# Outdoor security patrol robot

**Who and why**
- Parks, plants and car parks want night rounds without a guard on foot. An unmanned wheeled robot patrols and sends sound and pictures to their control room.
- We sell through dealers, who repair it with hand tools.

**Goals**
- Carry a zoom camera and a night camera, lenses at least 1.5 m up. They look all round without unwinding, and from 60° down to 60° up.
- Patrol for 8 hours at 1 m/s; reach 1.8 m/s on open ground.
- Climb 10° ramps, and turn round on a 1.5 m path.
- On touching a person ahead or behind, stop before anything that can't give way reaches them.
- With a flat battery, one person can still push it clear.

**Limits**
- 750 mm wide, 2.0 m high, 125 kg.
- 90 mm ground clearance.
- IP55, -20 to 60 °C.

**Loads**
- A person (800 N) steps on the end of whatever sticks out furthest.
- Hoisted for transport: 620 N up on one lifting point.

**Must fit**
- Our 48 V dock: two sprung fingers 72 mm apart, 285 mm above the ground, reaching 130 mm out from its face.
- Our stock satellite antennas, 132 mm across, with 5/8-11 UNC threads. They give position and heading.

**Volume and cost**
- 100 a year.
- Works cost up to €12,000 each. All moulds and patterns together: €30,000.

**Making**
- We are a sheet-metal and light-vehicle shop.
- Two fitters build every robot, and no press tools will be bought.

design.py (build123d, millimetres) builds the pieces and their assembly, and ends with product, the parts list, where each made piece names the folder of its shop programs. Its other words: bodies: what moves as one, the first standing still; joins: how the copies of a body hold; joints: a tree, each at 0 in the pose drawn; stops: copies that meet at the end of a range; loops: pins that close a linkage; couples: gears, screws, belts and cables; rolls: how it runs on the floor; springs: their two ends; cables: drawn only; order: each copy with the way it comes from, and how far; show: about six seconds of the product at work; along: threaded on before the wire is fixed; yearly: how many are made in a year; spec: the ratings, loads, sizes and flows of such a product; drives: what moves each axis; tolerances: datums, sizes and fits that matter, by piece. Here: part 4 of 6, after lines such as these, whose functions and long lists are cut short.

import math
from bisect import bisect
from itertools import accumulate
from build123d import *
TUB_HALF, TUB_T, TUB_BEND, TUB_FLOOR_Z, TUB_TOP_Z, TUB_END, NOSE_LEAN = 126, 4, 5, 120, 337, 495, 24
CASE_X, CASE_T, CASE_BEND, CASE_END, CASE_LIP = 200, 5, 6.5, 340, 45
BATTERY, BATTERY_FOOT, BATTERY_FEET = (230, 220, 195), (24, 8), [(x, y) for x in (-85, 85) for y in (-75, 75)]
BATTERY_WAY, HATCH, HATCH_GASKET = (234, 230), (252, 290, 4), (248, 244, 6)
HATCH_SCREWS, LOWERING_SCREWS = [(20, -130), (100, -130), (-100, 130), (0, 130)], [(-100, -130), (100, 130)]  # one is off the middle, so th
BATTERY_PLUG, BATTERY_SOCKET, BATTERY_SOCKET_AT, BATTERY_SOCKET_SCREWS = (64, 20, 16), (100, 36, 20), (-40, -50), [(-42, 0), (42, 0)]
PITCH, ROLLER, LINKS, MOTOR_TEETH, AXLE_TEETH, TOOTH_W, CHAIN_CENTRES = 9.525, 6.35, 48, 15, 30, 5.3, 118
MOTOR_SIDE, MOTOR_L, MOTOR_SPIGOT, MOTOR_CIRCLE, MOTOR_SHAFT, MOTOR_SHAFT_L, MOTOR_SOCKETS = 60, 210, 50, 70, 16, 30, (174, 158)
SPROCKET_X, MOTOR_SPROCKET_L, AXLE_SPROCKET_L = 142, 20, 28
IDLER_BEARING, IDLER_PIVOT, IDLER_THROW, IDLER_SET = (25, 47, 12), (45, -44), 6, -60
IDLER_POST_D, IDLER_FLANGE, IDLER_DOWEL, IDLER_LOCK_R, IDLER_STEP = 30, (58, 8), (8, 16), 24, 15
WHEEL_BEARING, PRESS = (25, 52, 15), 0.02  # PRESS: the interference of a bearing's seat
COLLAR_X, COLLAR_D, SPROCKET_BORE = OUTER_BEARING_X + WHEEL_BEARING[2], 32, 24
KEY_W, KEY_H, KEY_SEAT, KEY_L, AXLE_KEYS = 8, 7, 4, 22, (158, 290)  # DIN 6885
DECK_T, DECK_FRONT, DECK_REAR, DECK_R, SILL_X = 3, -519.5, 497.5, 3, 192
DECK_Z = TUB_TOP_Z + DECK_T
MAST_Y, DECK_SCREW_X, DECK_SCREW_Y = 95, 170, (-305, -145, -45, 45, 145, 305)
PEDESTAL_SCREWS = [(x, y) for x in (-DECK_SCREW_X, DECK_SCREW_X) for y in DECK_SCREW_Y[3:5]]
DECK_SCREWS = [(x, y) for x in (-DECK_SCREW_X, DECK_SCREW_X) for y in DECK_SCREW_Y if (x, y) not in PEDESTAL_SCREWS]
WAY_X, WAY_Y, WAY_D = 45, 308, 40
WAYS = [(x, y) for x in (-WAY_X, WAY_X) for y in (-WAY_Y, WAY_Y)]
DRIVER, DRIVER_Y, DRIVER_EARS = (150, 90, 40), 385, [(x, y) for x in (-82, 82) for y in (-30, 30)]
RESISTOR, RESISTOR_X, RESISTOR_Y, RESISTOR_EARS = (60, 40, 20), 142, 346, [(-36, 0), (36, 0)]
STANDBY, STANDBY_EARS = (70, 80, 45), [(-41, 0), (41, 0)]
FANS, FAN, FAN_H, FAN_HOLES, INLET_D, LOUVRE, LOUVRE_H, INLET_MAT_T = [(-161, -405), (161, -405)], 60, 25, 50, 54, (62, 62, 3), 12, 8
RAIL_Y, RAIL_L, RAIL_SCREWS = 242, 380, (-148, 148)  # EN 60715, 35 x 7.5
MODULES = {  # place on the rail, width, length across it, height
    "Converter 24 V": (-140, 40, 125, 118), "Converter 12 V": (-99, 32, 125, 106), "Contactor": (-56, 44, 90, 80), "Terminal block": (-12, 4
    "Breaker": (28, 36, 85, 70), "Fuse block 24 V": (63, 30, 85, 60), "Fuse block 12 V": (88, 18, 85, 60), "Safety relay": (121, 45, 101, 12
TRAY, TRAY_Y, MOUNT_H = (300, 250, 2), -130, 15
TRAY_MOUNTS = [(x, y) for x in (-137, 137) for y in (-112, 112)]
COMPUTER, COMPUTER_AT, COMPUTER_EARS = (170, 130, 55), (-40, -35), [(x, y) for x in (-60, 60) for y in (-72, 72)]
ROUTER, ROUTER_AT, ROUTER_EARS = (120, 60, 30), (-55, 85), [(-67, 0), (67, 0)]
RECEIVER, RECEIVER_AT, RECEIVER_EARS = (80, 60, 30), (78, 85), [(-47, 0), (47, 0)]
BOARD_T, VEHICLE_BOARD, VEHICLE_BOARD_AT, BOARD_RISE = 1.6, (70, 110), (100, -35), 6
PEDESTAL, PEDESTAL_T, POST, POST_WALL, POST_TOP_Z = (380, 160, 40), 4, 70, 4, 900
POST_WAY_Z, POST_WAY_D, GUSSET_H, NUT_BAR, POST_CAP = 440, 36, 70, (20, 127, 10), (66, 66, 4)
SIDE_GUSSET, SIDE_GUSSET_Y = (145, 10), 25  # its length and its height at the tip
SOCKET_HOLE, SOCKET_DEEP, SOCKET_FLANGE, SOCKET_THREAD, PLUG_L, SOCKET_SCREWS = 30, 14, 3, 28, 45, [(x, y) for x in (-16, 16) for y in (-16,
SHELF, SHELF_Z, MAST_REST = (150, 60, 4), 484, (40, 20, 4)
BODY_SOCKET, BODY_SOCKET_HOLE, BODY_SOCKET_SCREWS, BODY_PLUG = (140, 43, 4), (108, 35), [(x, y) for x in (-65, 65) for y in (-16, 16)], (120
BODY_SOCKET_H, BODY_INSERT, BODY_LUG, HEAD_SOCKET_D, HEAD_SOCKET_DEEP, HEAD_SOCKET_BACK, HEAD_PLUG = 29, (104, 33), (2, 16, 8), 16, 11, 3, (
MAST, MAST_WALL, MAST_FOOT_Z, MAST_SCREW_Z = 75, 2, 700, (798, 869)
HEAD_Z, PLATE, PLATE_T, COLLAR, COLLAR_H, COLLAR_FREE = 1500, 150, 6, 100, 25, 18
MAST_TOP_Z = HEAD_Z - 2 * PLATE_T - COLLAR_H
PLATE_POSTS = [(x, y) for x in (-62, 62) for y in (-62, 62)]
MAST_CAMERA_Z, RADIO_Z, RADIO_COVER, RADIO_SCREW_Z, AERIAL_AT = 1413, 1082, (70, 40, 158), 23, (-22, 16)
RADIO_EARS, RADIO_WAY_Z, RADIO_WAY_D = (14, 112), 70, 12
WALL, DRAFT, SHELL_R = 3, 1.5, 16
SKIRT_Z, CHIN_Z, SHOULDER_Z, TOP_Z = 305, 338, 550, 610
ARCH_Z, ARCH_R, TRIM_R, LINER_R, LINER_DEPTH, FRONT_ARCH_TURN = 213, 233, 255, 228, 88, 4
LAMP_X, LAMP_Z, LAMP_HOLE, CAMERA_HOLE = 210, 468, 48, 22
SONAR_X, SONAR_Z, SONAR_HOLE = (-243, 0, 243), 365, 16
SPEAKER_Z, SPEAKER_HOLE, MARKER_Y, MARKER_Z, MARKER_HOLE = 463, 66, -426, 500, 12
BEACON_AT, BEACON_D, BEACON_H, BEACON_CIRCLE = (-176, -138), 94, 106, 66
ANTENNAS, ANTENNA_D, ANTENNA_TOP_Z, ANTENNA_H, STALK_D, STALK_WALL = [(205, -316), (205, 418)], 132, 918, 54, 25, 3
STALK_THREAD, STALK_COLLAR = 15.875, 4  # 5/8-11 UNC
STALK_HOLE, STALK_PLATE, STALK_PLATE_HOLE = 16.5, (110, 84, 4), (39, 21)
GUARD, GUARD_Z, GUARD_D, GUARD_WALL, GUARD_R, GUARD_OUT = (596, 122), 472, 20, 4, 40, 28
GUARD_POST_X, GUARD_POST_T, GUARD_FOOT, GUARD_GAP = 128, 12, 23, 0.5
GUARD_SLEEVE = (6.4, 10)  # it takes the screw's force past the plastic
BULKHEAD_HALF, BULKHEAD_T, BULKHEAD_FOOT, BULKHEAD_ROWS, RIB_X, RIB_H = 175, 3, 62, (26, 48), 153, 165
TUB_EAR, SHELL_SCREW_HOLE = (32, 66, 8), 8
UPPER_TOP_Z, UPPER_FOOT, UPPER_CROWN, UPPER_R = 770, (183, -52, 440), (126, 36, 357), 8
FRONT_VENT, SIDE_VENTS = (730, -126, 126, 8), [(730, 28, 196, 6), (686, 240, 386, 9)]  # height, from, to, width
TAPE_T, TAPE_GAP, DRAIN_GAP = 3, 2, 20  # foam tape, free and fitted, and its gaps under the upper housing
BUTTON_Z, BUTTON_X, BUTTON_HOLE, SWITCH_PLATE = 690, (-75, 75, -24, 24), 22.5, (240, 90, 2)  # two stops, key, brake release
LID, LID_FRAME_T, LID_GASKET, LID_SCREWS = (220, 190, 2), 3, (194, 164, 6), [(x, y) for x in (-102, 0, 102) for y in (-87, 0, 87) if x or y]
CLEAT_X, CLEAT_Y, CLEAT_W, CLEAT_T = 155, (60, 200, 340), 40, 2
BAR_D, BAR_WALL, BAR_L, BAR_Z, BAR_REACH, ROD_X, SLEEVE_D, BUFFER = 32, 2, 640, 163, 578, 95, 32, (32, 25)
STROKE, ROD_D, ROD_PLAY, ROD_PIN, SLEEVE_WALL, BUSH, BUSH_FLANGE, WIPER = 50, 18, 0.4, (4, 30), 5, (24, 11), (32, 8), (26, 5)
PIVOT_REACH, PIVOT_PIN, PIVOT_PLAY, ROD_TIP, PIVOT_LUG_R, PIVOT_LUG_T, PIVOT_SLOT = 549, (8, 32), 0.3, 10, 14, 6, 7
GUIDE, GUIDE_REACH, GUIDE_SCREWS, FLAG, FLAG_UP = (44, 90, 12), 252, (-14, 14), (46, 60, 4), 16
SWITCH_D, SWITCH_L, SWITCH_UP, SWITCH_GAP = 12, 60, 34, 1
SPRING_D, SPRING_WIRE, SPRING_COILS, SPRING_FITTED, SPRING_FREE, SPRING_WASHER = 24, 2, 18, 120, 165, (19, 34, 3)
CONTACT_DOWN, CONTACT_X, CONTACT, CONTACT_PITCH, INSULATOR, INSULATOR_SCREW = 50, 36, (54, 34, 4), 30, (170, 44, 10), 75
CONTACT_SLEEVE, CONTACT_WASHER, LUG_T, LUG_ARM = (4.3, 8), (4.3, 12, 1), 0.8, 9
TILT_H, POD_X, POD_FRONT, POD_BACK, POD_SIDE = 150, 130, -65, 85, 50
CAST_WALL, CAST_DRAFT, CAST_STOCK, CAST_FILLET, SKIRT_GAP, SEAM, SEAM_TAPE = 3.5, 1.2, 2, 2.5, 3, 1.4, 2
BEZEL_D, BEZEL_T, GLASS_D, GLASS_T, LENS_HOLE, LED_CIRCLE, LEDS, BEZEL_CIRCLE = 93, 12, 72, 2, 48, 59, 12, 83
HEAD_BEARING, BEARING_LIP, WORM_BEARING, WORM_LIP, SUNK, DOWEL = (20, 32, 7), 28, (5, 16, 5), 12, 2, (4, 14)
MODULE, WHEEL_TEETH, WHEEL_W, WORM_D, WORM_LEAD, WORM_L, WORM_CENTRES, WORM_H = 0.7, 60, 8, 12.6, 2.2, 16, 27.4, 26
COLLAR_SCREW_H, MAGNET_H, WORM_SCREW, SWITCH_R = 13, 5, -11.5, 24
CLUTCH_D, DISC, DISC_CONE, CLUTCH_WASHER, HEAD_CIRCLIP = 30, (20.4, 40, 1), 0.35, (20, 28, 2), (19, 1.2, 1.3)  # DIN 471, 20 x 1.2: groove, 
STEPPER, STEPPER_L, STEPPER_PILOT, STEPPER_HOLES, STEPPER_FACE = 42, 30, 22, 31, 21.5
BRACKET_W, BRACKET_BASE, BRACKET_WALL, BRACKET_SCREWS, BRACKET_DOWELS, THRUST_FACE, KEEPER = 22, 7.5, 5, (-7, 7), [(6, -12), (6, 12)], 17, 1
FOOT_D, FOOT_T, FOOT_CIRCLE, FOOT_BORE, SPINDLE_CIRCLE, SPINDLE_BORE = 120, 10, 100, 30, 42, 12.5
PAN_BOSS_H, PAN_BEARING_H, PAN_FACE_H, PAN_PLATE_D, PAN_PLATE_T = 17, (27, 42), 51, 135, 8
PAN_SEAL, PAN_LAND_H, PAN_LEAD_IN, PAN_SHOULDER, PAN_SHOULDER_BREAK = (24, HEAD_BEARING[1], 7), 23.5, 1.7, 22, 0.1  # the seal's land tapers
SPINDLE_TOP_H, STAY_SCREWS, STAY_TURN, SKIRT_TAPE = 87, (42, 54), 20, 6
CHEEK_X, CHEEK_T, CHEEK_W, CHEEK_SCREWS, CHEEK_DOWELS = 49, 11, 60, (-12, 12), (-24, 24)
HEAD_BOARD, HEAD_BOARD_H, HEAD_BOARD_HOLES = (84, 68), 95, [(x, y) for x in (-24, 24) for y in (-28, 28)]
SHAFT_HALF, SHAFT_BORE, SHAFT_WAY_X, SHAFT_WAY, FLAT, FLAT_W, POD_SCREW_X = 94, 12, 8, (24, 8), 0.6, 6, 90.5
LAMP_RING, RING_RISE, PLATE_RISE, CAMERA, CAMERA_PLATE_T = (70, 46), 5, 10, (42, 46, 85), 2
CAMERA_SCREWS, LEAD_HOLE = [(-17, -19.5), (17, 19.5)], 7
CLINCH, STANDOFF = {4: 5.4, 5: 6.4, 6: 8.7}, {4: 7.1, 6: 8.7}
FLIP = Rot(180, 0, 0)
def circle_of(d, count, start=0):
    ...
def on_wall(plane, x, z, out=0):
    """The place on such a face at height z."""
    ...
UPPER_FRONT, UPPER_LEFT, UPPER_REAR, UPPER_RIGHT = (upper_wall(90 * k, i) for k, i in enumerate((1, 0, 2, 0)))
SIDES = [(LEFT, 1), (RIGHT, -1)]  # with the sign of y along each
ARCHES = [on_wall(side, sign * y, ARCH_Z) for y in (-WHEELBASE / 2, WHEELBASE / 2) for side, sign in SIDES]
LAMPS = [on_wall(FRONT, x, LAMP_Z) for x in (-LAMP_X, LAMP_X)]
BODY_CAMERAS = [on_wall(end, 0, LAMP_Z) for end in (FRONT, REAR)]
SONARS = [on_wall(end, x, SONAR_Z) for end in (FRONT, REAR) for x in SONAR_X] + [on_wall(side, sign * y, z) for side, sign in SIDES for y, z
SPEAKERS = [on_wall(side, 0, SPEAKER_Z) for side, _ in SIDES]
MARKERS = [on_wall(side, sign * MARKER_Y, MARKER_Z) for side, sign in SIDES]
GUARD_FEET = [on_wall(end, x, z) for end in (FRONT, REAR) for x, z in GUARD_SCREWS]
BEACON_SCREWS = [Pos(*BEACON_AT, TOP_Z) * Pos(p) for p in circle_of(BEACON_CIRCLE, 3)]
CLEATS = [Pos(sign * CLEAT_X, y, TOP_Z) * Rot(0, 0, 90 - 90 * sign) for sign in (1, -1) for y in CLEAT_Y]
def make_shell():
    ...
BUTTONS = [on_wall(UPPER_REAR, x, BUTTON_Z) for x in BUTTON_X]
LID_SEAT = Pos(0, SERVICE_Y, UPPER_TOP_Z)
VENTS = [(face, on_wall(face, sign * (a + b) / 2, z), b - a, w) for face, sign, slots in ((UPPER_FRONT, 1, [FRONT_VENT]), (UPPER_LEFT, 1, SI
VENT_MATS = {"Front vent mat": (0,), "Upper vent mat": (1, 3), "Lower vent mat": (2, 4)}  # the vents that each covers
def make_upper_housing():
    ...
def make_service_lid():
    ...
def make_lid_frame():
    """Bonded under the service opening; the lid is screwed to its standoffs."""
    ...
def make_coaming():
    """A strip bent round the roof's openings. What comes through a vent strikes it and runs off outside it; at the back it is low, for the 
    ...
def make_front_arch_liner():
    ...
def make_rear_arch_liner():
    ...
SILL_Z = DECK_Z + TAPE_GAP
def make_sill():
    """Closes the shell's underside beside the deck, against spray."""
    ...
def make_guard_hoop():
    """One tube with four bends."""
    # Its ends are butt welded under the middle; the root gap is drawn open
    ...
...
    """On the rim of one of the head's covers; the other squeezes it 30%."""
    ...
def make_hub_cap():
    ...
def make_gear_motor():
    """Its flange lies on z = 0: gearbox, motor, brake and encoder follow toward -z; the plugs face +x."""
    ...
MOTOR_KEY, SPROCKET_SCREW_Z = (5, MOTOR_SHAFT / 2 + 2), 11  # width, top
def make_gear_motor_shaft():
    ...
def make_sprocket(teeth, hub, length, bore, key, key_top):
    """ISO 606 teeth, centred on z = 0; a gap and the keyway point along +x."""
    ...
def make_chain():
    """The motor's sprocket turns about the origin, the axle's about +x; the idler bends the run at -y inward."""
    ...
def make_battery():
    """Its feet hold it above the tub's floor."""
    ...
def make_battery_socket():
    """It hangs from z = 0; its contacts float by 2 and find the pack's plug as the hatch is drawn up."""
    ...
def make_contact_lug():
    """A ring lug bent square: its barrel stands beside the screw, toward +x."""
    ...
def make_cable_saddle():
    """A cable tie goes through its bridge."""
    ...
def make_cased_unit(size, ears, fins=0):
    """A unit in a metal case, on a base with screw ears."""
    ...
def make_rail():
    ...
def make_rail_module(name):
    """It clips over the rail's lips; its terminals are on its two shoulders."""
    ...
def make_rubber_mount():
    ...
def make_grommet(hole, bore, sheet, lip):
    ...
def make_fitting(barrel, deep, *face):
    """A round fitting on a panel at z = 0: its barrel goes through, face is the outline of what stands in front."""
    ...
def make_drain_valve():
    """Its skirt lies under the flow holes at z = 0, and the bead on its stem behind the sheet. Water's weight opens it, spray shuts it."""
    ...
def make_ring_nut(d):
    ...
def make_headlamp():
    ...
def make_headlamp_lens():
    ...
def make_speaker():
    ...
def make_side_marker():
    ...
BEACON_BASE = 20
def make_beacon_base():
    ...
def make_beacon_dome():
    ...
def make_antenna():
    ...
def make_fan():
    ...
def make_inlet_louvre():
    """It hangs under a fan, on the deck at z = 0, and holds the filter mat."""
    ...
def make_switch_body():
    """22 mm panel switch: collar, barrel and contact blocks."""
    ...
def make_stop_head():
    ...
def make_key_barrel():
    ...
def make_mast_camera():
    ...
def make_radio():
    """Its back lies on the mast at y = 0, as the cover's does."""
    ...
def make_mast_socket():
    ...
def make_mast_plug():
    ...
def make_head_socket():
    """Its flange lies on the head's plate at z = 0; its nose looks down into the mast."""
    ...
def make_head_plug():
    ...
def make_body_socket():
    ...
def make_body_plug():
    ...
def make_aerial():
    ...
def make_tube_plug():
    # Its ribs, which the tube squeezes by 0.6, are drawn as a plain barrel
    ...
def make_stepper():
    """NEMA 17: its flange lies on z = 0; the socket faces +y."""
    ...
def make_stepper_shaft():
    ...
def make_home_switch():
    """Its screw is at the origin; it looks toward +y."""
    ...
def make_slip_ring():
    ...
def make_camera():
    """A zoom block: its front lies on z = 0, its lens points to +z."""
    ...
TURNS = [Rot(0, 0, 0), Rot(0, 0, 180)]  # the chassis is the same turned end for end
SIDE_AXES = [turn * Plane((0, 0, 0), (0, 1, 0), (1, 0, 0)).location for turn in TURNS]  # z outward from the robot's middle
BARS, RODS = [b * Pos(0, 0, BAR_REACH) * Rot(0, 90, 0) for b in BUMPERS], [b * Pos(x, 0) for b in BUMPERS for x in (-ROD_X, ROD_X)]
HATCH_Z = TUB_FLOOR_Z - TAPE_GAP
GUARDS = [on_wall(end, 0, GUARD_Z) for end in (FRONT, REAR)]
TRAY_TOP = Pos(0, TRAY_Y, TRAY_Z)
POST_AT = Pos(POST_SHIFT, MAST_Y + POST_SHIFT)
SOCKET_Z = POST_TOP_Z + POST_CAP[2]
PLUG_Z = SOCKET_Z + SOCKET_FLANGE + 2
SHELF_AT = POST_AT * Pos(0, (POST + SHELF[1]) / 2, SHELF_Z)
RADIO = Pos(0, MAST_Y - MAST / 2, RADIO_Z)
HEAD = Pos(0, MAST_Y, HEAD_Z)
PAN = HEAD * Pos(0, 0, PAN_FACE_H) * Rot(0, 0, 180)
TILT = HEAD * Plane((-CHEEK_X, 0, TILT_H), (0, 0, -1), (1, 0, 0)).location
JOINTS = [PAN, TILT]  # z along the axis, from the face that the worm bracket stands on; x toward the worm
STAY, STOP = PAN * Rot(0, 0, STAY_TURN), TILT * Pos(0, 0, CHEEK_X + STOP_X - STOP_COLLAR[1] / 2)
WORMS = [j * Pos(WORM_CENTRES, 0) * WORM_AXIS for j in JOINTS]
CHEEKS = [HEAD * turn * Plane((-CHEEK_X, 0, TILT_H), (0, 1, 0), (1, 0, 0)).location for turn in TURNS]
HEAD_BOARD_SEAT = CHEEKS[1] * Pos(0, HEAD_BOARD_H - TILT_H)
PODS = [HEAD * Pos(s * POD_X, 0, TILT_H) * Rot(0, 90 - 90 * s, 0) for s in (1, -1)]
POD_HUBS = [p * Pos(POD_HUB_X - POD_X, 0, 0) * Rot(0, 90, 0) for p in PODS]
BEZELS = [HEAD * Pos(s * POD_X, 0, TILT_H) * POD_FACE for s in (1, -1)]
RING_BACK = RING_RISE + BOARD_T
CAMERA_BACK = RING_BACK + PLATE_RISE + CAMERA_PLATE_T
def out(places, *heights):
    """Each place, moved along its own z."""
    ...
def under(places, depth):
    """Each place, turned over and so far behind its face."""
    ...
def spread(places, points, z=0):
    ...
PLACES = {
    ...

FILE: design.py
    "Bumper spring": out(RODS, SPRING_REACH),
    "Rod washer": out(RODS, SPRING_REACH + SPRING_FITTED),
    "Rod pin": [r * Pos(0, 0, PIN_REACH) * Rot(-90, 0, 0) for r in RODS],
    "Rod flag": spread(RODS, [(0, FLAG_UP)], GUIDE_REACH - FLAG[2]),
    "Flag screw": under(RODS, FLAG[2] - GUIDE_REACH),
    "Bumper switch": spread(RODS, [(0, SWITCH_UP)], GUIDE_REACH + SWITCH_GAP),
    "Bumper lock nut": spread(RODS, [(0, SWITCH_UP)], GUIDE_REACH + GUIDE[2]),
    "Contact insulator": [CHARGER],
    "Insulator screw": out(INSULATOR_SCREWS, INSULATOR[2]),
    "Charging contact": spread([CHARGER], [(-CONTACT_X, 0), (CONTACT_X, 0)], INSULATOR[2]),
    "Contact screw": spread([CHARGER], CONTACT_SCREWS, INSULATOR[2] + CONTACT[2]),
    "Contact sleeve": spread([CHARGER], CONTACT_SCREWS),
    "Contact washer": under(spread([CHARGER], CONTACT_SCREWS), 0),
    "Contact lug": under([CHARGER * Pos(x, y) * Rot(0, 0, 180 * (x < 0)) for x, y in CONTACT_SCREWS[1:3]], CONTACT_WASHER[2]),
    "Contact nut": under([CHARGER * Pos(x, y, -LUG_T * (abs(x) < CONTACT_X)) for x, y in CONTACT_SCREWS], CONTACT_WASHER[2]),
    "Battery": [Pos(0, 0, HATCH_Z)],
    "Battery screw, thread lock": under(spread([Pos()], BATTERY_FEET, HATCH_Z), HATCH[2]),
    "Battery hatch": [Pos(0, 0, HATCH_Z - HATCH[2])],
    "Hatch gasket": [Pos(0, 0, HATCH_Z)],
    "Hatch nut": under(spread([Pos()], HATCH_SCREWS + LOWERING_SCREWS, TUB_FLOOR_Z + TUB_T), 0),
    "Hatch screw": under(spread([Pos()], HATCH_SCREWS, HATCH_Z), HATCH[2]),
    "Lowering screw": under(spread([Pos()], LOWERING_SCREWS, HATCH_Z), HATCH[2]),
    "Battery socket": [Pos(*BATTERY_SOCKET_AT, TUB_TOP_Z)],
    "Battery socket screw": SOCKET_EARS,
    "Deck": [Pos(0, 0, TUB_TOP_Z)],
    "Deck screw, thread lock": spread([Pos()], DECK_SCREWS, DECK_Z),
    "Deck nut": under(DECK_NUTS, DECK_T),
    "Grommet": spread([Pos()], WAYS, DECK_Z),
    "Motor driver": DRIVERS,
    "Brake resistor": RESISTORS,
    "Standby battery": [STANDBY_AT],
    "Fan": FAN_SEATS,

    "Inlet louvre": under(FAN_SEATS, DECK_T),
    "Inlet mat": under(FAN_SEATS, DECK_T + LOUVRE_H - 2 - INLET_MAT_T),
    "Fan screw": under(FAN_SCREWS, DECK_T + LOUVRE[2]),
    "Rail": [Pos(0, RAIL_Y, DECK_Z)],
    "Rail screw": out(RAIL_EARS, 1),
    **{name: [Pos(x, RAIL_Y, DECK_Z)] for name, (x, *_) in MODULES.items()},
    "Rubber mount": MOUNTS,
    "Lower mount screw": under(MOUNTS, DECK_T),
    "Tray": out([TRAY_TOP], -TRAY[2]),
    "Tray screw": spread([TRAY_TOP], TRAY_MOUNTS),
    "Tray nut": under(spread([TRAY_TOP], TRAY_NUTS), TRAY[2]),
    "Computer": spread([TRAY_TOP], [COMPUTER_AT]),
    "Router": spread([TRAY_TOP], [ROUTER_AT]),
    "Satellite receiver": spread([TRAY_TOP], [RECEIVER_AT]),
    "Unit screw": out(DECK_EARS, 2) + spread([TRAY_TOP], TRAY_NUTS, 2),
    "Tray standoff": spread([TRAY_TOP], TRAY_STANDOFFS, -TRAY[2]),
    "Vehicle board": spread([TRAY_TOP], [VEHICLE_BOARD_AT], BOARD_RISE),
    "Vehicle board screw": spread([TRAY_TOP], TRAY_STANDOFFS, BOARD_RISE + BOARD_T),
    "Pedestal channel": [Pos(0, MAST_Y, DECK_Z)],
    "Pedestal post": out([POST_AT], POST_FOOT_Z),
    "Gusset": [POST_AT * Pos(0, 0, POST_FOOT_Z) * turn * SIDE_AXES[0] * Pos(POST / 2, 0, -PEDESTAL_T / 2) for turn in TURNS],
    "Side gusset": [POST_AT * turn * Pos(POST / 2, y + PEDESTAL_T / 2, POST_FOOT_Z) * Rot(90, 0, 0) for turn in TURNS for y in (-SIDE_GUSSET_Y, SIDE_GUSSET_Y)],
    "Nut bar": [Pos(0, MAST_Y, NUT_BAR_Z) * Rot(0, 0, turn) * Pos(0, MAST_WALL + POST_WALL - MAST / 2, 0) * Rot(-90, 0, 0) for turn in (0, -90)],
    "Post cap": out([POST_AT], POST_TOP_Z),
    "Mast rest": [POST_AT * Rot(0, 0, turn) * Pos(0, -POST / 2, MAST_FOOT_Z) * Rot(90, 0, 0) for turn in (0, -90)],
    "Socket shelf": out([SHELF_AT], -SHELF[2]),
    "Body socket": [SHELF_AT],
    "Body socket screw": spread([SHELF_AT], BODY_SOCKET_SCREWS, BODY_SOCKET[2]),
    "Body plug": out([SHELF_AT], BODY_SOCKET_H),
    "Post grommet": [POST_AT * Pos(0, 0, POST_FOOT_Z) * p for p in POST_WAYS],
    "Mast socket": out([POST_AT], SOCKET_Z),
    "Socket screw": spread([POST_AT], SOCKET_SCREWS, SOCKET_Z + SOCKET_FLANGE),
    "Mast plug": out([POST_AT], PLUG_Z),
    "Pedestal screw, thread lock": spread([Pos()], PEDESTAL_SCREWS, POST_FOOT_Z),
    "Shell": [Pos()],
    "Front arch liner": [a * Rot(0, 0, -sign * FRONT_ARCH_TURN) * Pos(0, 0, WALL) * Rot(0, 180, 0) for a, (_, sign) in zip(ARCHES, SIDES)],
    "Rear arch liner": [a * Pos(0, 0, WALL) * Rot(0, 180, 0) for a in ARCHES[2:]],
    "Sill": [Pos(0, 0, SILL_Z), Pos(0, 0, SILL_Z + WALL) * Rot(0, 180, 0)],
    "Sill gasket": [Pos(s * (SILL_X + CASE_X) / 2, (DECK_FRONT + DECK_REAR) / 2, DECK_Z) for s in (1, -1)],
    "End gasket": [Pos(0, y, TUB_TOP_Z + DECK_T / 2) * turn * Rot(90, 0, 90) for y, turn in zip((DECK_FRONT, DECK_REAR), TURNS)],
    "Guard hoop": out(GUARDS, GUARD_OUT),
    "Guard post": [g * Pos(x + GUARD_POST_T / 2, 0) * Rot(0, -90, 0) for g in GUARDS for x in (-GUARD_POST_X, GUARD_POST_X)],
    "Guard screw": under(GUARD_FEET, WALL + BULKHEAD_T),
    "Guard sleeve": under(GUARD_FEET, 0),
    "Bulkhead": BULKHEADS,
    "Bulkhead rib": out([b * SIDE_AXES[0] for b in BULKHEADS], *[x - BULKHEAD_T / 2 for x in (-RIB_X, RIB_X)]),
    "Bulkhead nut": out(SHELL_SCREWS, BULKHEAD_T),
    "Shell washer": under(SHELL_SCREWS, DECK_T + TUB_EAR[2]),
    "Shell screw, thread lock": under(SHELL_SCREWS, DECK_T + TUB_EAR[2] + 1.6),
    "Headlamp": LAMPS,
    "Headlamp lens": LAMPS,
    "Headlamp nut": under(LAMPS, WALL),
    "Body camera": BODY_CAMERAS,
    "Body camera nut": under(BODY_CAMERAS, WALL),
    "Ultrasonic sensor": SONARS,
    "Ultrasonic sensor nut": under(SONARS, WALL),
    "Speaker": SPEAKERS,
    "Speaker nut": under(SPEAKERS, WALL),
    "Side marker": MARKERS,
    "Beacon base": [Pos(*BEACON_AT, TOP_Z)],
    "Beacon dome": [Pos(*BEACON_AT, TOP_Z + BEACON_BASE)],
    "Beacon screw": under(BEACON_SCREWS, WALL),
    "Stalk": spread([Pos()], ANTENNAS, TOP_Z + STALK_COLLAR),
    "Stalk end": [Pos(x, y, z) * turn for x, y in ANTENNAS for z, turn in ((TOP_Z - STALK_STUD, Pos()), (ANTENNA_TOP_Z - ANTENNA_H + STALK_STUD, FLIP))],
    "Stalk plate": [Pos(x - STALK_PLATE_HOLE[0], y - STALK_PLATE_HOLE[1], TOP_Z - WALL - STALK_PLATE[2]) for x, y in ANTENNAS],
    "Stalk nut": under(spread([Pos()], ANTENNAS, TOP_Z), WALL + STALK_PLATE[2]),
    "Satellite antenna": spread([Pos()], ANTENNAS, ANTENNA_TOP_Z - ANTENNA_H),
    "Upper housing": [Pos()],
    "Housing gasket": [Pos(0, sum(UPPER_FOOT[1:]) / 2, TOP_Z) * turn * side for turn in TURNS for side in (Pos(), Pos(0, 0, TAPE_T) * FLIP)],
    "Coaming": [Pos(0, 0, TOP_Z)],
    "Lid frame": out([LID_SEAT], -WALL - LID_FRAME_T),
    "Lid standoff": spread([LID_SEAT], LID_SCREWS, -WALL - LID_FRAME_T),
    "Lid gasket": out([LID_SEAT], TAPE_GAP - TAPE_T),
    "Service lid": out([LID_SEAT], TAPE_GAP),
    "Lid screw": spread([LID_SEAT], LID_SCREWS, TAPE_GAP + LID[2]),
    "Cleat": CLEATS,
    "Cleat nut": out(CLEATS, CLEAT_T),
    "Cleat washer": under(CLEATS, WALL),
    "Cleat screw": under(CLEATS, WALL + 1.2),
    "Stop button": BUTTONS[:2],
    "Stop button head": BUTTONS[:2],
    "Key switch": BUTTONS[2:3],
    "Key switch barrel": BUTTONS[2:3],
    "Release button": BUTTONS[3:],
    "Release button head": BUTTONS[3:],
    "Switch plate": under([on_wall(UPPER_REAR, 0, BUTTON_Z)], WALL),
    "Switch nut": under(BUTTONS, WALL + SWITCH_PLATE[2]),
    **{name: under([VENTS[k][1] for k in vents], WALL) for name, vents in VENT_MATS.items()},
    "Mast seal": [Pos(0, MAST_Y, UPPER_TOP_Z - WALL - 3)],
    "Mast": [Pos(0, MAST_Y, MAST_FOOT_Z)],
    "Mast screw, thread lock": [Pos(0, MAST_Y, z) * Rot(0, 0, turn) * Pos(0, -MAST / 2, 0) * Rot(90, 0, 0) for turn in (0, -90) for z in MAST_SCREW_Z],
    "Mast camera": [Pos(0, MAST_Y - MAST / 2, MAST_CAMERA_Z) * Rot(90, 0, 0)],
    "Radio": [RADIO],
    "Radio grommet": [RADIO * Pos(0, 0, RADIO_WAY_Z) * Rot(90, 0, 0)],
    "Radio screw": [RADIO * Pos(0, -2, z) * Rot(90, 0, 0) for z in RADIO_EARS],
    "Radio cover": [RADIO],
    "Radio cover screw": [RADIO * Pos(s * RADIO_COVER[0] / 2, -10, RADIO_SCREW_Z) * Rot(0, 90 * s, 0) for s in (-1, 1)],
    "Aerial": [RADIO * Pos(AERIAL_AT[0], -AERIAL_AT[1], WALL + 2) * FLIP],
    "Mast plate": [Pos(0, MAST_Y, MAST_TOP_Z)],
    "Head socket": [HEAD],
    "Head socket nut": under([HEAD], PLATE_T),
    "Head plug": under([HEAD], HEAD_SOCKET_DEEP + 2),
    "Mast collar": out([HEAD], *[-PLATE_T - COLLAR_H * mid - COLLAR_FREE / 2 for mid in (0.75, 0.25)]),
    "Collar standoff": spread([HEAD], PLATE_POSTS, -PLATE_T - COLLAR_H),
    "Collar screw": under(spread([HEAD], PLATE_POSTS), 2 * PLATE_T + COLLAR_H) + spread([HEAD], PLATE_POSTS),
    "Head plate": out([HEAD], -PLATE_T),
    "Foot screw": under(spread([HEAD], circle_of(FOOT_CIRCLE, 4, 45)), PLATE_T),
    "Pan foot": [HEAD],
    "Spindle screw": under(spread([HEAD], circle_of(SPINDLE_CIRCLE, 4)), -FOOT_SINK[1]),
    "Pan spindle": out([PAN], SPINDLE_H - PAN_FACE_H),
    "Pan hub": out([PAN], -PAN_HUB_L),
    "Skirt gasket": out([PAN], -PAN_PLATE_T),
    "Pan seal": out([HEAD], PAN_BOSS_H),
    "Pan shim": out([HEAD], PAN_BEARING_H[0] - PAN_SHIM),
    "Pan circlip": out([HEAD], PAN_BEARING_H[0] - PAN_SHIM - 1.2),
    "Pan spacer": out([HEAD], PAN_BEARING_H[0] + HEAD_BEARING[2]),
    "Head bearing outer ring": out([HEAD], *PAN_BEARING_H) + out(CHEEKS, -SUNK - HEAD_BEARING[2]),
    "Head bearing inner ring": out([HEAD], *PAN_BEARING_H) + out(CHEEKS, -SUNK - HEAD_BEARING[2]),
    "Slip ring": out([PAN], SPINDLE_TOP_H + 2 - PAN_FACE_H),
    "Slip ring rotor": out([PAN], SPINDLE_TOP_H - 3.9 - PAN_FACE_H),
    "Slip ring stay": [STAY],
    "Stay screw": spread([STAY], [(0, y) for y in STAY_SCREWS], STAY_T),
    "Clutch collar": out(JOINTS, -SUNK),
    "Worm wheel": out(JOINTS, WHEEL_FOOT),
    "Clutch spring": out(JOINTS, WHEEL_TOP, WHEEL_TOP + DISC[2]),
    "Clutch washer": out(JOINTS, DISCS_TOP),
    "Clutch circlip": out([PAN], CLUTCH_TOP),
    "Wheel set screw": [j * Pos(0, FLAT - HEAD_BEARING[0] / 2 - 5, COLLAR_SCREW_H) * Rot(90, 0, 0) for j in JOINTS],
    "Home magnet": [j * Pos(0, MAGNET_POCKET[1] - CLUTCH_D / 2, MAGNET_H) * Rot(90, 0, 0) for j in JOINTS],
    "Home switch": spread(JOINTS, [(0, -SWITCH_R)]),
    "Home switch screw": spread(JOINTS, [(0, -SWITCH_R)], 7),
    "Worm bracket": spread(JOINTS, [(WORM_CENTRES, 0)]),
    "Bracket dowel": spread(JOINTS, [(WORM_CENTRES + x, y) for x, y in BRACKET_DOWELS], -DOWEL[1] / 2),
    "Pan bracket screw": under(spread([PAN], [(WORM_CENTRES, y) for y in BRACKET_SCREWS]), PAN_PLATE_T),
    "Tilt bracket screw": under(spread([TILT], [(WORM_CENTRES, y) for y in BRACKET_SCREWS]), CHEEK_T),
    "Stepper": out(WORMS, -STEPPER_FACE),
    "Stepper shaft": out(WORMS, -STEPPER_FACE),
    "Stepper screw": spread(WORMS, STEPPER_SCREWS, BRACKET_WALL - STEPPER_FACE),
    "Worm": out(WORMS, -WORM_START),
    "Worm set screw": [w * Pos(0, 5, WORM_SCREW) * Rot(-90, 0, 0) for w in WORMS],
    "Worm bearing outer ring": out(WORMS, THRUST_FACE),
    "Worm bearing inner ring": out(WORMS, THRUST_FACE),
    "Keeper plate": out(WORMS, BRACKET_END),
    "Keeper screw": spread(WORMS, [(0, -KEEPER), (0, KEEPER)], BRACKET_END + KEEPER_PLATE[2]),
    "Worm nut": out(WORMS, BRACKET_END),
    "Cheek": CHEEKS,
    "Cheek dowel": spread([PAN], [(s * CHEEK_MID, y) for s in (1, -1) for y in CHEEK_DOWELS], -7),
    "Cheek screw": under(spread([PAN], [(s * CHEEK_MID, y) for s in (1, -1) for y in CHEEK_SCREWS]), PAN_PLATE_T),
    "Head board standoff": spread([HEAD_BOARD_SEAT], HEAD_BOARD_HOLES),
    "Head board": out([HEAD_BOARD_SEAT], BOARD_RISE),
    "Head board screw": spread([HEAD_BOARD_SEAT], HEAD_BOARD_HOLES, BOARD_RISE + BOARD_T),
    "Tilt shaft": out([TILT], CHEEK_X - SHAFT_HALF),
    "Tilt circlip": out([TILT], *[CHEEK_X + x for x in TILT_CLIPS]),
    "Stop collar": [STOP],
    "Stop collar screw": out([STOP * STOP_TAP], 0.5),
    "Tilt stop screw": spread(CHEEKS[1:], STOP_LUGS),
    "Head cover": [HEAD * turn for turn in TURNS],
    "Cover gasket": [HEAD * Pos((SEAM - SEAM_TAPE) / 2, 0, 0)],
    "Cover screw": [HEAD * turn * seat for turn in TURNS for seat in COVER_SEATS],
    "Tilt seal": [HEAD * turn * COVER_MOUTH * FLIP for turn in TURNS],
    "Breather": [HEAD * turn * VENT_PLACE for turn in TURNS],
    "Pod": PODS,
    "Pod hub": POD_HUBS,
    "Pod hub screw": under(spread(POD_HUBS, POD_HUB_SCREWS), 0),
    "Pod set screw": [p * Pos(POD_SCREW_X - POD_X, FLAT - HEAD_BEARING[0] / 2 - 5, 0) * Rot(90, 0, 0) for p in PODS],
    "Bezel": BEZELS,
    "Bezel screw": spread(BEZELS, BEZEL_SCREWS, BEZEL_T),
    "Pod window": out(BEZELS, BEZEL_T - GLASS_T),
    "Lens hood": out(BEZELS, 0.5),
    "Ring standoff": under(spread(BEZELS, RING_POSTS), 0),
    "Lamp ring": out(BEZELS, -RING_BACK),
    "Plate standoff": under(spread(BEZELS, RING_POSTS), RING_BACK),
    "Camera plate": out(BEZELS, -CAMERA_BACK),
    "Lead grommet": spread(BEZELS, [RING_PLUG], CAMERA_PLATE_T - CAMERA_BACK),
    "Camera plate screw": under(spread(BEZELS, RING_POSTS), CAMERA_BACK),
    "Zoom camera": out(BEZELS[:1], -CAMERA_BACK),
    "Infrared camera": out(BEZELS[1:], -CAMERA_BACK),
    "Camera screw": spread(BEZELS, CAMERA_SCREWS, CAMERA_PLATE_T - CAMERA_BACK),
}


def copies(name, piece):
    return [place * piece for place in PLACES[name]]


if __name__ == "__main__":
    assembly = Compound(children=[
        *copies("Tub side", make_tub_side()),  # Tub side
        *copies("Tub floor", make_tub_floor()),  # Tub floor
        *copies("Tub nut", make_clinch_nut(5)),  # Tub nut
        *copies("Tub ear", make_tub_ear()),  # Tub ear
        *copies("Drain valve", make_drain_valve()),  # Drain valve
        *copies("Cable saddle", make_cable_saddle()),  # Cable saddle
        *copies("Saddle screw", make_button_screw(5, 10)),  # Saddle screw
        *copies("Case pillar", make_case_pillar()),  # Case pillar
        *copies("Inner pillar screw, thread lock", make_button_screw(8, 20)),  # Inner pillar screw, thread lock
        *copies("Outer pillar screw, thread lock", make_button_screw(8, 20)),  # Outer pillar screw, thread lock
        *copies("Chain case", make_chain_case()),  # Chain case
        *copies("Case wall", make_case_wall()),  # Case wall
        *copies("Case gasket", make_case_gasket()),  # Case gasket
        *copies("Case nut", make_clinch_nut(6)),  # Case nut
        *copies("Chain cover", make_chain_cover()),  # Chain cover
        *copies("Chain cover screw", make_button_screw(4, 8)),  # Chain cover screw
        *copies("Gear motor", make_gear_motor()),  # Gear motor
        *copies("Gear motor shaft", make_gear_motor_shaft()),  # Gear motor shaft
        *copies("Motor screw, thread lock", make_cap_screw(5, 12)),  # Motor screw, thread lock
        *copies("Motor sprocket", make_sprocket(MOTOR_TEETH, 34, MOTOR_SPROCKET_L, MOTOR_SHAFT + 0.02, MOTOR_KEY[0] + 0.02, MOTOR_KEY[1] + 0.3)),  # Motor sprocket
        *copies("Sprocket set screw", make_set_screw(5, 8)),  # Sprocket set screw
        *copies("Chain", make_chain()),  # Chain
        *copies("Idler post", make_idler_post()),  # Idler post
        *copies("Idler bearing outer ring", make_bearing_ring(IDLER_BEARING, True)),  # Idler bearing outer ring
        *copies("Idler bearing inner ring", make_bearing_ring(IDLER_BEARING, False)),  # Idler bearing inner ring
        *copies("Idler circlip", make_shaft_circlip(IDLER_GROOVE[0], 1.2, 3, 4.4, 2, 4.2)),  # Idler circlip
        *copies("Idler dowel", make_ring(0, *IDLER_DOWEL)),  # Idler dowel
        *copies("Idler washer", make_ring(8.4, 24, 2)),  # Idler washer
        *copies("Idler screw", make_cap_screw(8, 20)),  # Idler screw
        *copies("Idler lock screw", make_cap_screw(4, 12)),  # Idler lock screw
        *copies("Bearing housing", make_bearing_housing()),  # Bearing housing
        *copies("Housing screw, thread lock", make_cap_screw(8, 16)),  # Housing screw, thread lock
        *copies("Wheel bearing outer ring", make_bearing_ring(WHEEL_BEARING, True)),  # Wheel bearing outer ring
        *copies("Wheel bearing inner ring", make_bearing_ring(WHEEL_BEARING, False)),  # Wheel bearing inner ring
        *copies("Bearing spacer", make_bearing_spacer()),  # Bearing spacer
        *copies("Housing circlip", make_bore_circlip(HOUSING_GROOVE[0], 2, 4.7, 6.7, 2.5, 7.6)),  # Housing circlip
        *copies("Axle seal", make_lip_seal((COLLAR_D, WHEEL_BEARING[1], 7))),  # Axle seal
        *copies("Axle", make_axle()),  # Axle
        *copies("Axle key", make_key()),  # Axle key
        *copies("Sprocket spacer", make_sprocket_spacer()),  # Sprocket spacer
        *copies("Axle sprocket", make_sprocket(AXLE_TEETH, 45, AXLE_SPROCKET_L, SPROCKET_BORE, KEY_W + 0.02, SPROCKET_BORE / 2 + 3.3)),  # Axle sprocket
        *copies("Axle nut, thread lock", make_nut(20, 30, 10)),  # Axle nut, thread lock
        *copies("Wheel hub", make_wheel_hub()),  # Wheel hub
        *copies("Wheel stud", make_cap_screw(10, 35)),  # Wheel stud
        *copies("Hub washer", make_hub_washer()),  # Hub washer
        *copies("Hub screw, thread lock", make_cap_screw(10, 25)),  # Hub screw, thread lock
        *copies("Rim", make_rim()),  # Rim
        *copies("Tyre", make_tyre()),  # Tyre
        *copies("Wheel nut", make_dome_nut()),  # Wheel nut
        *copies("Hub cap", make_hub_cap()),  # Hub cap
        *copies("Tow bar", make_tow_bar()),  # Tow bar
        *copies("Tow upright", make_tow_upright()),  # Tow upright
        *copies("Rod sleeve", make_rod_sleeve()),  # Rod sleeve
        *copies("Tow screw", make_cap_screw(6, 16)),  # Tow screw
        *copies("Rod guide", make_rod_guide()),  # Rod guide
        *copies("Guide screw", make_button_screw(6, 16)),  # Guide screw
        *copies("Rod bush", make_rod_bush()),  # Rod bush
        *copies("Rod wiper", make_lip_seal((ROD_D, *WIPER))),  # Rod wiper
        *copies("Bumper bar", make_bumper_bar()),  # Bumper bar
        *copies("Pivot lug", make_pivot_lug()),  # Pivot lug
        *copies("Slotted lug", make_slotted_lug()),  # Slotted lug
        *copies("Pivot pin", make_spring_pin(*PIVOT_PIN)),  # Pivot pin
        *copies("Bumper plug", make_tube_plug()),  # Bumper plug
        *copies("Bumper rod", make_bumper_rod()),  # Bumper rod
        *copies("Bumper buffer", make_ring(ROD_D - 0.3, *BUFFER)),  # Bumper buffer
        *copies("Bumper spring", make_bumper_spring()),  # Bumper spring
        *copies("Rod washer", make_ring(*SPRING_WASHER)),  # Rod washer
        *copies("Rod pin", make_spring_pin(*ROD_PIN)),  # Rod pin
        *copies("Rod flag", make_rod_flag()),  # Rod flag
        *copies("Flag screw", make_cap_screw(6, 16)),  # Flag screw
        *copies("Bumper switch", make_ring(0, SWITCH_D, SWITCH_L)),  # Bumper switch
        *copies("Bumper lock nut", make_nut(SWITCH_D, 18, 6)),  # Bumper lock nut
        *copies("Contact insulator", make_contact_insulator()),  # Contact insulator
        *copies("Insulator screw", make_button_screw(5, 20)),  # Insulator screw
        *copies("Charging contact", make_charging_contact()),  # Charging contact
        *copies("Contact screw", make_countersunk_screw(4, 25)),  # Contact screw
        *copies("Contact sleeve", make_ring(*CONTACT_SLEEVE, INSULATOR[2])),  # Contact sleeve
        *copies("Contact washer", make_ring(*CONTACT_WASHER)),  # Contact washer
        *copies("Contact lug", make_contact_lug()),  # Contact lug
        *copies("Contact nut", make_nut(4, 7, 3.2, 1.8)),  # Contact nut
        *copies("Battery", make_battery()),  # Battery
        *copies("Battery screw, thread lock", make_button_screw(8, 16)),  # Battery screw, thread lock
        *copies("Battery hatch", make_battery_hatch()),  # Battery hatch

        *copies("Hatch gasket", make_gasket(HATCH_GASKET)),  # Hatch gasket
        *copies("Hatch nut", make_ring(6, STANDOFF[6], TUB_T + TAPE_GAP)),  # Hatch nut
        *copies("Hatch screw", make_button_screw(6, 12)),  # Hatch screw
        *copies("Lowering screw", make_hexagon_screw(6, 50, 10, 4)),  # Lowering screw
        *copies("Battery socket", make_battery_socket()),  # Battery socket
        *copies("Battery socket screw", make_button_screw(5, 12)),  # Battery socket screw
        *copies("Deck", make_deck()),  # Deck
        *copies("Deck screw, thread lock", make_button_screw(6, 16)),  # Deck screw, thread lock
        *copies("Deck nut", make_clinch_nut(4)),  # Deck nut
        *copies("Grommet", make_grommet(WAY_D, 32, DECK_T, 2)),  # Grommet
        *copies("Motor driver", make_cased_unit(DRIVER, DRIVER_EARS, 11)),  # Motor driver
        *copies("Brake resistor", make_cased_unit(RESISTOR, RESISTOR_EARS, 5)),  # Brake resistor
        *copies("Standby battery", make_cased_unit(STANDBY, STANDBY_EARS)),  # Standby battery
        *copies("Fan", make_fan()),  # Fan
        *copies("Inlet louvre", make_inlet_louvre()),  # Inlet louvre
        *copies("Inlet mat", make_ring(0, INLET_D, INLET_MAT_T)),  # Inlet mat
        *copies("Fan screw", make_tapping_screw(4.8, 16)),  # Fan screw
        *copies("Rail", make_rail()),  # Rail
        *copies("Rail screw", make_button_screw(4, 8)),  # Rail screw
        *copies("Breaker", make_rail_module("Breaker")),  # Breaker
        *copies("Contactor", make_rail_module("Contactor")),  # Contactor
        *copies("Safety relay", make_rail_module("Safety relay")),  # Safety relay
        *copies("Terminal block", make_rail_module("Terminal block")),  # Terminal block
        *copies("Fuse block 24 V", make_rail_module("Fuse block 24 V")),  # Fuse block 24 V
        *copies("Fuse block 12 V", make_rail_module("Fuse block 12 V")),  # Fuse block 12 V
        *copies("Converter 24 V", make_rail_module("Converter 24 V")),  # Converter 24 V
        *copies("Converter 12 V", make_rail_module("Converter 12 V")),  # Converter 12 V
        *copies("Amplifier", make_rail_module("Amplifier")),  # Amplifier
        *copies("Rubber mount", make_rubber_mount()),  # Rubber mount
        *copies("Lower mount screw", make_button_screw(4, 8)),  # Lower mount screw
        *copies("Tray", make_tray()),  # Tray
        *copies("Tray screw", make_button_screw(4, 6)),  # Tray screw
        *copies("Tray nut", make_clinch_nut(4)),  # Tray nut
        *copies("Computer", make_cased_unit(COMPUTER, COMPUTER_EARS, 13)),  # Computer
        *copies("Router", make_cased_unit(ROUTER, ROUTER_EARS)),  # Router
        *copies("Satellite receiver", make_cased_unit(RECEIVER, RECEIVER_EARS)),  # Satellite receiver
        *copies("Unit screw", make_button_screw(4, 8)),  # Unit screw
        *copies("Tray standoff", make_ring(3, 4.2, BOARD_RISE + TRAY[2])),  # Tray standoff
        *copies("Vehicle board", make_vehicle_board()),  # Vehicle board
        *copies("Vehicle board screw", make_button_screw(3, 6)),  # Vehicle board screw
        *copies("Pedestal channel", make_pedestal_channel()),  # Pedestal channel
        *copies("Pedestal post", make_pedestal_post()),  # Pedestal post
        *copies("Gusset", make_gusset()),  # Gusset
        *copies("Side gusset", make_side_gusset()),  # Side gusset
        *copies("Nut bar", make_nut_bar()),  # Nut bar
        *copies("Post cap", make_post_cap()),  # Post cap
        *copies("Mast rest", make_mast_rest()),  # Mast rest
        *copies("Socket shelf", make_socket_shelf()),  # Socket shelf
        *copies("Body socket", make_body_socket()),  # Body socket
        *copies("Body socket screw", make_button_screw(4, 10)),  # Body socket screw
        *copies("Body plug", make_body_plug()),  # Body plug
        *copies("Post grommet", make_grommet(POST_WAY_D, 28, POST_WALL, 1.5)),  # Post grommet
        *copies("Mast socket", make_mast_socket()),  # Mast socket
        *copies("Socket screw", make_button_screw(3, 8)),  # Socket screw
        *copies("Mast plug", make_mast_plug()),  # Mast plug
        *copies("Pedestal screw, thread lock", make_button_screw(6, 20)),  # Pedestal screw, thread lock
        *copies("Shell", make_shell()),  # Shell
        *copies("Front arch liner", make_front_arch_liner()),  # Front arch liner
        *copies("Rear arch liner", make_rear_arch_liner()),  # Rear arch liner
        *copies("Sill", make_sill()),  # Sill
        *copies("Sill gasket", make_tape(CASE_X - SILL_X, DECK_REAR - DECK_FRONT)),  # Sill gasket
        *copies("End gasket", make_tape(DECK_T, 2 * (CASE_X - DECK_R))),  # End gasket
        *copies("Guard hoop", make_guard_hoop()),  # Guard hoop
        *copies("Guard post", make_guard_post()),  # Guard post
        *copies("Guard screw", make_button_screw(6, 20)),  # Guard screw
        *copies("Guard sleeve", make_ring(*GUARD_SLEEVE, WALL)),  # Guard sleeve
        *copies("Bulkhead", make_bulkhead()),  # Bulkhead
        *copies("Bulkhead rib", make_bulkhead_rib()),  # Bulkhead rib
        *copies("Bulkhead nut", make_clinch_nut(6)),  # Bulkhead nut
        *copies("Shell washer", make_ring(6.4, 12, 1.6)),  # Shell washer
        *copies("Shell screw, thread lock", make_button_screw(6, 25)),  # Shell screw, thread lock
        *copies("Headlamp", make_headlamp()),  # Headlamp
        *copies("Headlamp lens", make_headlamp_lens()),  # Headlamp lens
        *copies("Headlamp nut", make_ring_nut(LAMP_HOLE)),  # Headlamp nut
        *copies("Body camera", make_fitting(CAMERA_HOLE, 35, (14, 0), (14, 3), (11, 6), (7, 6), (7, 5))),  # Body camera
        *copies("Body camera nut", make_ring_nut(CAMERA_HOLE)),  # Body camera nut
        *copies("Ultrasonic sensor", make_fitting(SONAR_HOLE, 22, (9.5, 0), (9.5, 1), (8, 2))),  # Ultrasonic sensor
        *copies("Ultrasonic sensor nut", make_nut(SONAR_HOLE, 19, 6)),  # Ultrasonic sensor nut
        *copies("Speaker", make_speaker()),  # Speaker
        *copies("Speaker nut", make_ring_nut(SPEAKER_HOLE)),  # Speaker nut
        *copies("Side marker", make_side_marker()),  # Side marker
        *copies("Beacon base", make_beacon_base()),  # Beacon base
        *copies("Beacon dome", make_beacon_dome()),  # Beacon dome
        *copies("Beacon screw", make_button_screw(5, 12)),  # Beacon screw
        *copies("Stalk", make_stalk()),  # Stalk
        *copies("Stalk end", make_stalk_end()),  # Stalk end
        *copies("Stalk plate", make_stalk_plate()),  # Stalk plate
        *copies("Stalk nut", make_ring_nut(STALK_THREAD)),  # Stalk nut
        *copies("Satellite antenna", make_antenna()),  # Satellite antenna
        *copies("Upper housing", make_upper_housing()),  # Upper housing
        *copies("Housing gasket", make_housing_gasket()),  # Housing gasket
        *copies("Coaming", make_coaming()),  # Coaming
        *copies("Lid frame", make_lid_frame()),  # Lid frame
        *copies("Lid standoff", make_ring(4, STANDOFF[4], LID_FRAME_T + WALL + TAPE_GAP)),  # Lid standoff
        *copies("Lid gasket", make_gasket(LID_GASKET)),  # Lid gasket
        *copies("Service lid", make_service_lid()),  # Service lid
        *copies("Lid screw", make_button_screw(4, 10)),  # Lid screw
        *copies("Cleat", make_cleat()),  # Cleat
        *copies("Cleat nut", make_clinch_nut(5)),  # Cleat nut
        *copies("Cleat washer", make_ring(5.3, 15, 1.2)),  # Cleat washer
        *copies("Cleat screw", make_button_screw(5, 12)),  # Cleat screw
        *copies("Stop button", make_switch_body()),  # Stop button
        *copies("Stop button head", make_stop_head()),  # Stop button head
        *copies("Key switch", make_switch_body()),  # Key switch
        *copies("Key switch barrel", make_key_barrel()),  # Key switch barrel
        *copies("Release button", make_switch_body()),  # Release button
        *copies("Release button head", make_ring(0, 18.2, 7, 5)),  # Release button head
        *copies("Switch plate", make_switch_plate()),  # Switch plate
        *copies("Switch nut", make_ring_nut(22)),  # Switch nut
        *copies("Front vent mat", make_vent_mat(FRONT_VENT)),  # Front vent mat
        *copies("Upper vent mat", make_vent_mat(SIDE_VENTS[0])),  # Upper vent mat
        *copies("Lower vent mat", make_vent_mat(SIDE_VENTS[1])),  # Lower vent mat
        *copies("Mast seal", make_mast_seal()),  # Mast seal
        *copies("Mast", make_mast()),  # Mast
        *copies("Mast screw, thread lock", make_button_screw(8, 16)),  # Mast screw, thread lock
        *copies("Mast camera", make_mast_camera()),  # Mast camera
        *copies("Radio", make_radio()),  # Radio
        *copies("Radio grommet", make_grommet(RADIO_WAY_D, 5, MAST_WALL, 1.5)),  # Radio grommet
        *copies("Radio screw", make_tapping_screw(4.2, 9.5)),  # Radio screw
        *copies("Radio cover", make_radio_cover()),  # Radio cover
        *copies("Radio cover screw", make_button_screw(4, 10)),  # Radio cover screw
        *copies("Aerial", make_aerial()),  # Aerial
        *copies("Mast plate", make_mast_plate()),  # Mast plate
        *copies("Head socket", make_head_socket()),  # Head socket
        *copies("Head socket nut", make_nut(HEAD_SOCKET_D, 19, 2.8)),  # Head socket nut
        *copies("Head plug", make_head_plug()),  # Head plug
        *copies("Mast collar", make_mast_collar()),  # Mast collar
        *copies("Collar standoff", make_nut(6, 13, COLLAR_H)),  # Collar standoff
        *copies("Collar screw", make_button_screw(6, 16)),  # Collar screw
        *copies("Head plate", make_head_plate()),  # Head plate
        *copies("Foot screw", make_countersunk_screw(6, 16)),  # Foot screw
        *copies("Pan foot", make_pan_foot()),  # Pan foot
        *copies("Spindle screw", make_cap_screw(4, 10)),  # Spindle screw
        *copies("Pan spindle", make_pan_spindle()),  # Pan spindle
        *copies("Pan hub", make_pan_hub()),  # Pan hub
        *copies("Skirt gasket", make_skirt_gasket()),  # Skirt gasket
        *copies("Pan seal", make_lip_seal(PAN_SEAL)),  # Pan seal
        *copies("Pan shim", make_ring(26, HEAD_BEARING[1] - 0.1, PAN_SHIM)),  # Pan shim
        *copies("Pan circlip", make_bore_circlip(PAN_GROOVE[0], 1.2, 3.2, 5.4, 2.5, 6.6)),  # Pan circlip
        *copies("Pan spacer", make_pan_spacer()),  # Pan spacer
        *copies("Head bearing outer ring", make_bearing_ring(HEAD_BEARING, True)),  # Head bearing outer ring
        *copies("Head bearing inner ring", make_bearing_ring(HEAD_BEARING, False)),  # Head bearing inner ring
        *copies("Slip ring", make_slip_ring()),  # Slip ring
        *copies("Slip ring rotor", make_ring(0, 7, 14)),  # Slip ring rotor
        *copies("Slip ring stay", make_slip_ring_stay()),  # Slip ring stay
        *copies("Stay screw", make_button_screw(3, 8)),  # Stay screw
        *copies("Clutch collar", make_clutch_collar()),  # Clutch collar
        *copies("Worm wheel", make_worm_wheel()),  # Worm wheel
        *copies("Clutch spring", make_disc_spring()),  # Clutch spring
        *copies("Clutch washer", make_ring(*CLUTCH_WASHER)),  # Clutch washer
        *copies("Clutch circlip", make_head_circlip()),  # Clutch circlip
        *copies("Wheel set screw", make_set_screw(5, 5)),  # Wheel set screw
        *copies("Home magnet", make_ring(0, 4, 2)),  # Home magnet
        *copies("Home switch", make_home_switch()),  # Home switch
        *copies("Home switch screw", make_button_screw(3, 12)),  # Home switch screw
        *copies("Worm bracket", make_worm_bracket()),  # Worm bracket
        *copies("Bracket dowel", make_ring(0, *DOWEL)),  # Bracket dowel
        *copies("Pan bracket screw", make_cap_screw(4, 16)),  # Pan bracket screw
        *copies("Tilt bracket screw", make_cap_screw(4, 20)),  # Tilt bracket screw
        *copies("Stepper", make_stepper()),  # Stepper
        *copies("Stepper shaft", make_stepper_shaft()),  # Stepper shaft
        *copies("Stepper screw", make_cap_screw(3, 8)),  # Stepper screw
        *copies("Worm", make_worm()),  # Worm
        *copies("Worm set screw", make_set_screw(3, 3)),  # Worm set screw
        *copies("Worm bearing outer ring", make_bearing_ring(WORM_BEARING, True)),  # Worm bearing outer ring
        *copies("Worm bearing inner ring", make_bearing_ring(WORM_BEARING, False)),  # Worm bearing inner ring
        *copies("Keeper plate", make_keeper_plate()),  # Keeper plate
        *copies("Keeper screw", make_button_screw(3, 8)),  # Keeper screw
        *copies("Worm nut", make_nut(4, 7, 3.2, 1.8)),  # Worm nut
        *copies("Cheek", make_cheek()),  # Cheek
        *copies("Cheek dowel", make_ring(0, *DOWEL)),  # Cheek dowel
        *copies("Cheek screw", make_cap_screw(5, 20)),  # Cheek screw
        *copies("Head board standoff", make_studded_standoff(BOARD_RISE, 6)),  # Head board standoff
        *copies("Head board", make_head_board()),  # Head board
        *copies("Head board screw", make_button_screw(3, 6)),  # Head board screw
        *copies("Tilt shaft", make_tilt_shaft()),  # Tilt shaft
        *copies("Tilt circlip", make_head_circlip()),  # Tilt circlip
        *copies("Stop collar", make_stop_collar()),  # Stop collar
        *copies("Stop collar screw", make_cap_screw(5, 10)),  # Stop collar screw
        *copies("Tilt stop screw", make_cap_screw(6, 10)),  # Tilt stop screw
        *copies("Head cover", make_head_cover()),  # Head cover
        *copies("Cover gasket", make_cover_gasket()),  # Cover gasket
        *copies("Cover screw", make_cap_screw(4, 16)),  # Cover screw
        *copies("Tilt seal", make_lip_seal(TILT_SEAL)),  # Tilt seal
        *copies("Breather", make_fitting(6.1, 6, (5, 0), (5, 1.5), (3.5, 2.5))),  # Breather
        *copies("Pod", make_pod()),  # Pod
        *copies("Pod hub", make_pod_hub()),  # Pod hub
        *copies("Pod hub screw", make_button_screw(3, 10)),  # Pod hub screw
        *copies("Pod set screw", make_set_screw(4, 5)),  # Pod set screw
        *copies("Bezel", make_bezel()),  # Bezel
        *copies("Bezel screw", make_button_screw(3, 20)),  # Bezel screw
        *copies("Pod window", make_ring(0, GLASS_D, GLASS_T)),  # Pod window
        *copies("Lens hood", make_lens_hood()),  # Lens hood
        *copies("Ring standoff", make_studded_standoff(RING_RISE, 5)),  # Ring standoff
        *copies("Lamp ring", make_lamp_ring()),  # Lamp ring
        *copies("Plate standoff", make_studded_standoff(PLATE_RISE, 5)),  # Plate standoff
        *copies("Camera plate", make_camera_plate()),  # Camera plate
        *copies("Lead grommet", make_grommet(LEAD_HOLE, 4, CAMERA_PLATE_T, 1.5)),  # Lead grommet
        *copies("Camera plate screw", make_button_screw(3, 6)),  # Camera plate screw
        *copies("Zoom camera", make_camera()),  # Zoom camera
        *copies("Infrared camera", make_camera()),  # Infrared camera
        *copies("Camera screw", make_button_screw(3, 6)),  # Camera screw
    ])


# ---------------------------------------------------------------- the product
SHEET, BAR, STEEL, FREE_STEEL, STAINLESS = "aluminium 5052-H32", "aluminium 6061-T6", "mild steel S235", "free-cutting steel 11SMnPb30", "stainless steel 303"
TAPE = "self-adhesive closed-cell foam tape {} x 3"
GEAR_MOTOR = "brushless gear motor 48 V 400 W 3000 rpm, planetary gearbox 15:1, 18 N m and 1500 N across at the output, 1024-line safety encoder, spring brake 24 V 1.5 N m"
STEPPER_MOTOR = "hybrid stepper motor NEMA 17 with plug socket, 30 long, 1.2 A, 0.28 N m"
WHEEL = "wheel: tubeless pneumatic tyre 3.50-9, 400 x 100, on a cast alloy rim, 150 kg"
HEADLAMP = "LED headlamp 72 mm, 12 V 10 W, with ring nut"
BODY_CAMERA = "flush night-vision camera M22, 12 V 2 W, with ring nut"
SONAR = "flush ultrasonic range sensor M16, 12 V, with its nut"
SPEAKER = "weatherproof speaker 84 mm, 8 ohm 15 W, with ring nut"
BEACON = "blue LED beacon 94 mm, 12 V 6 W"
STOP_BUTTON = "one-piece emergency stop switch 22 mm, two NC contacts, 24 V 3 A, twist release"
KEY_SWITCH = "key switch 22 mm: off, on, reset; 24 V 3 A"
RELEASE_BUTTON = "flush push button 22 mm, spring return, two NO contacts, 24 V 3 A"
BODY_CONNECTOR = "rectangular connector size 24 B with two spring latches, modular: 50 ways of 10 A and four coaxial; panel socket and hooded plug"
HEAD_CONNECTOR = "keyed push-pull connector, 12 ways, 3 A, screened, IP67: rear-mounted panel socket M16 x 1.5 with a click-in insert, and plug"
SHAFT_CIRCLIP = "shaft circlip DIN 471 20 x 1.2, groove 19 x 1.3"
MAST_CONNECTOR = "keyed circular connector, shell 28, 32 ways, 5 A, screened: flange socket and screw-on plug"
SLIP_RING = "capsule slip ring 12.4 mm, 12 ways, 2 A, with Ethernet pairs"
FAN_FILTER = "louvred inlet filter for a 60 mm fan, with its water-repellent mat, IP55"
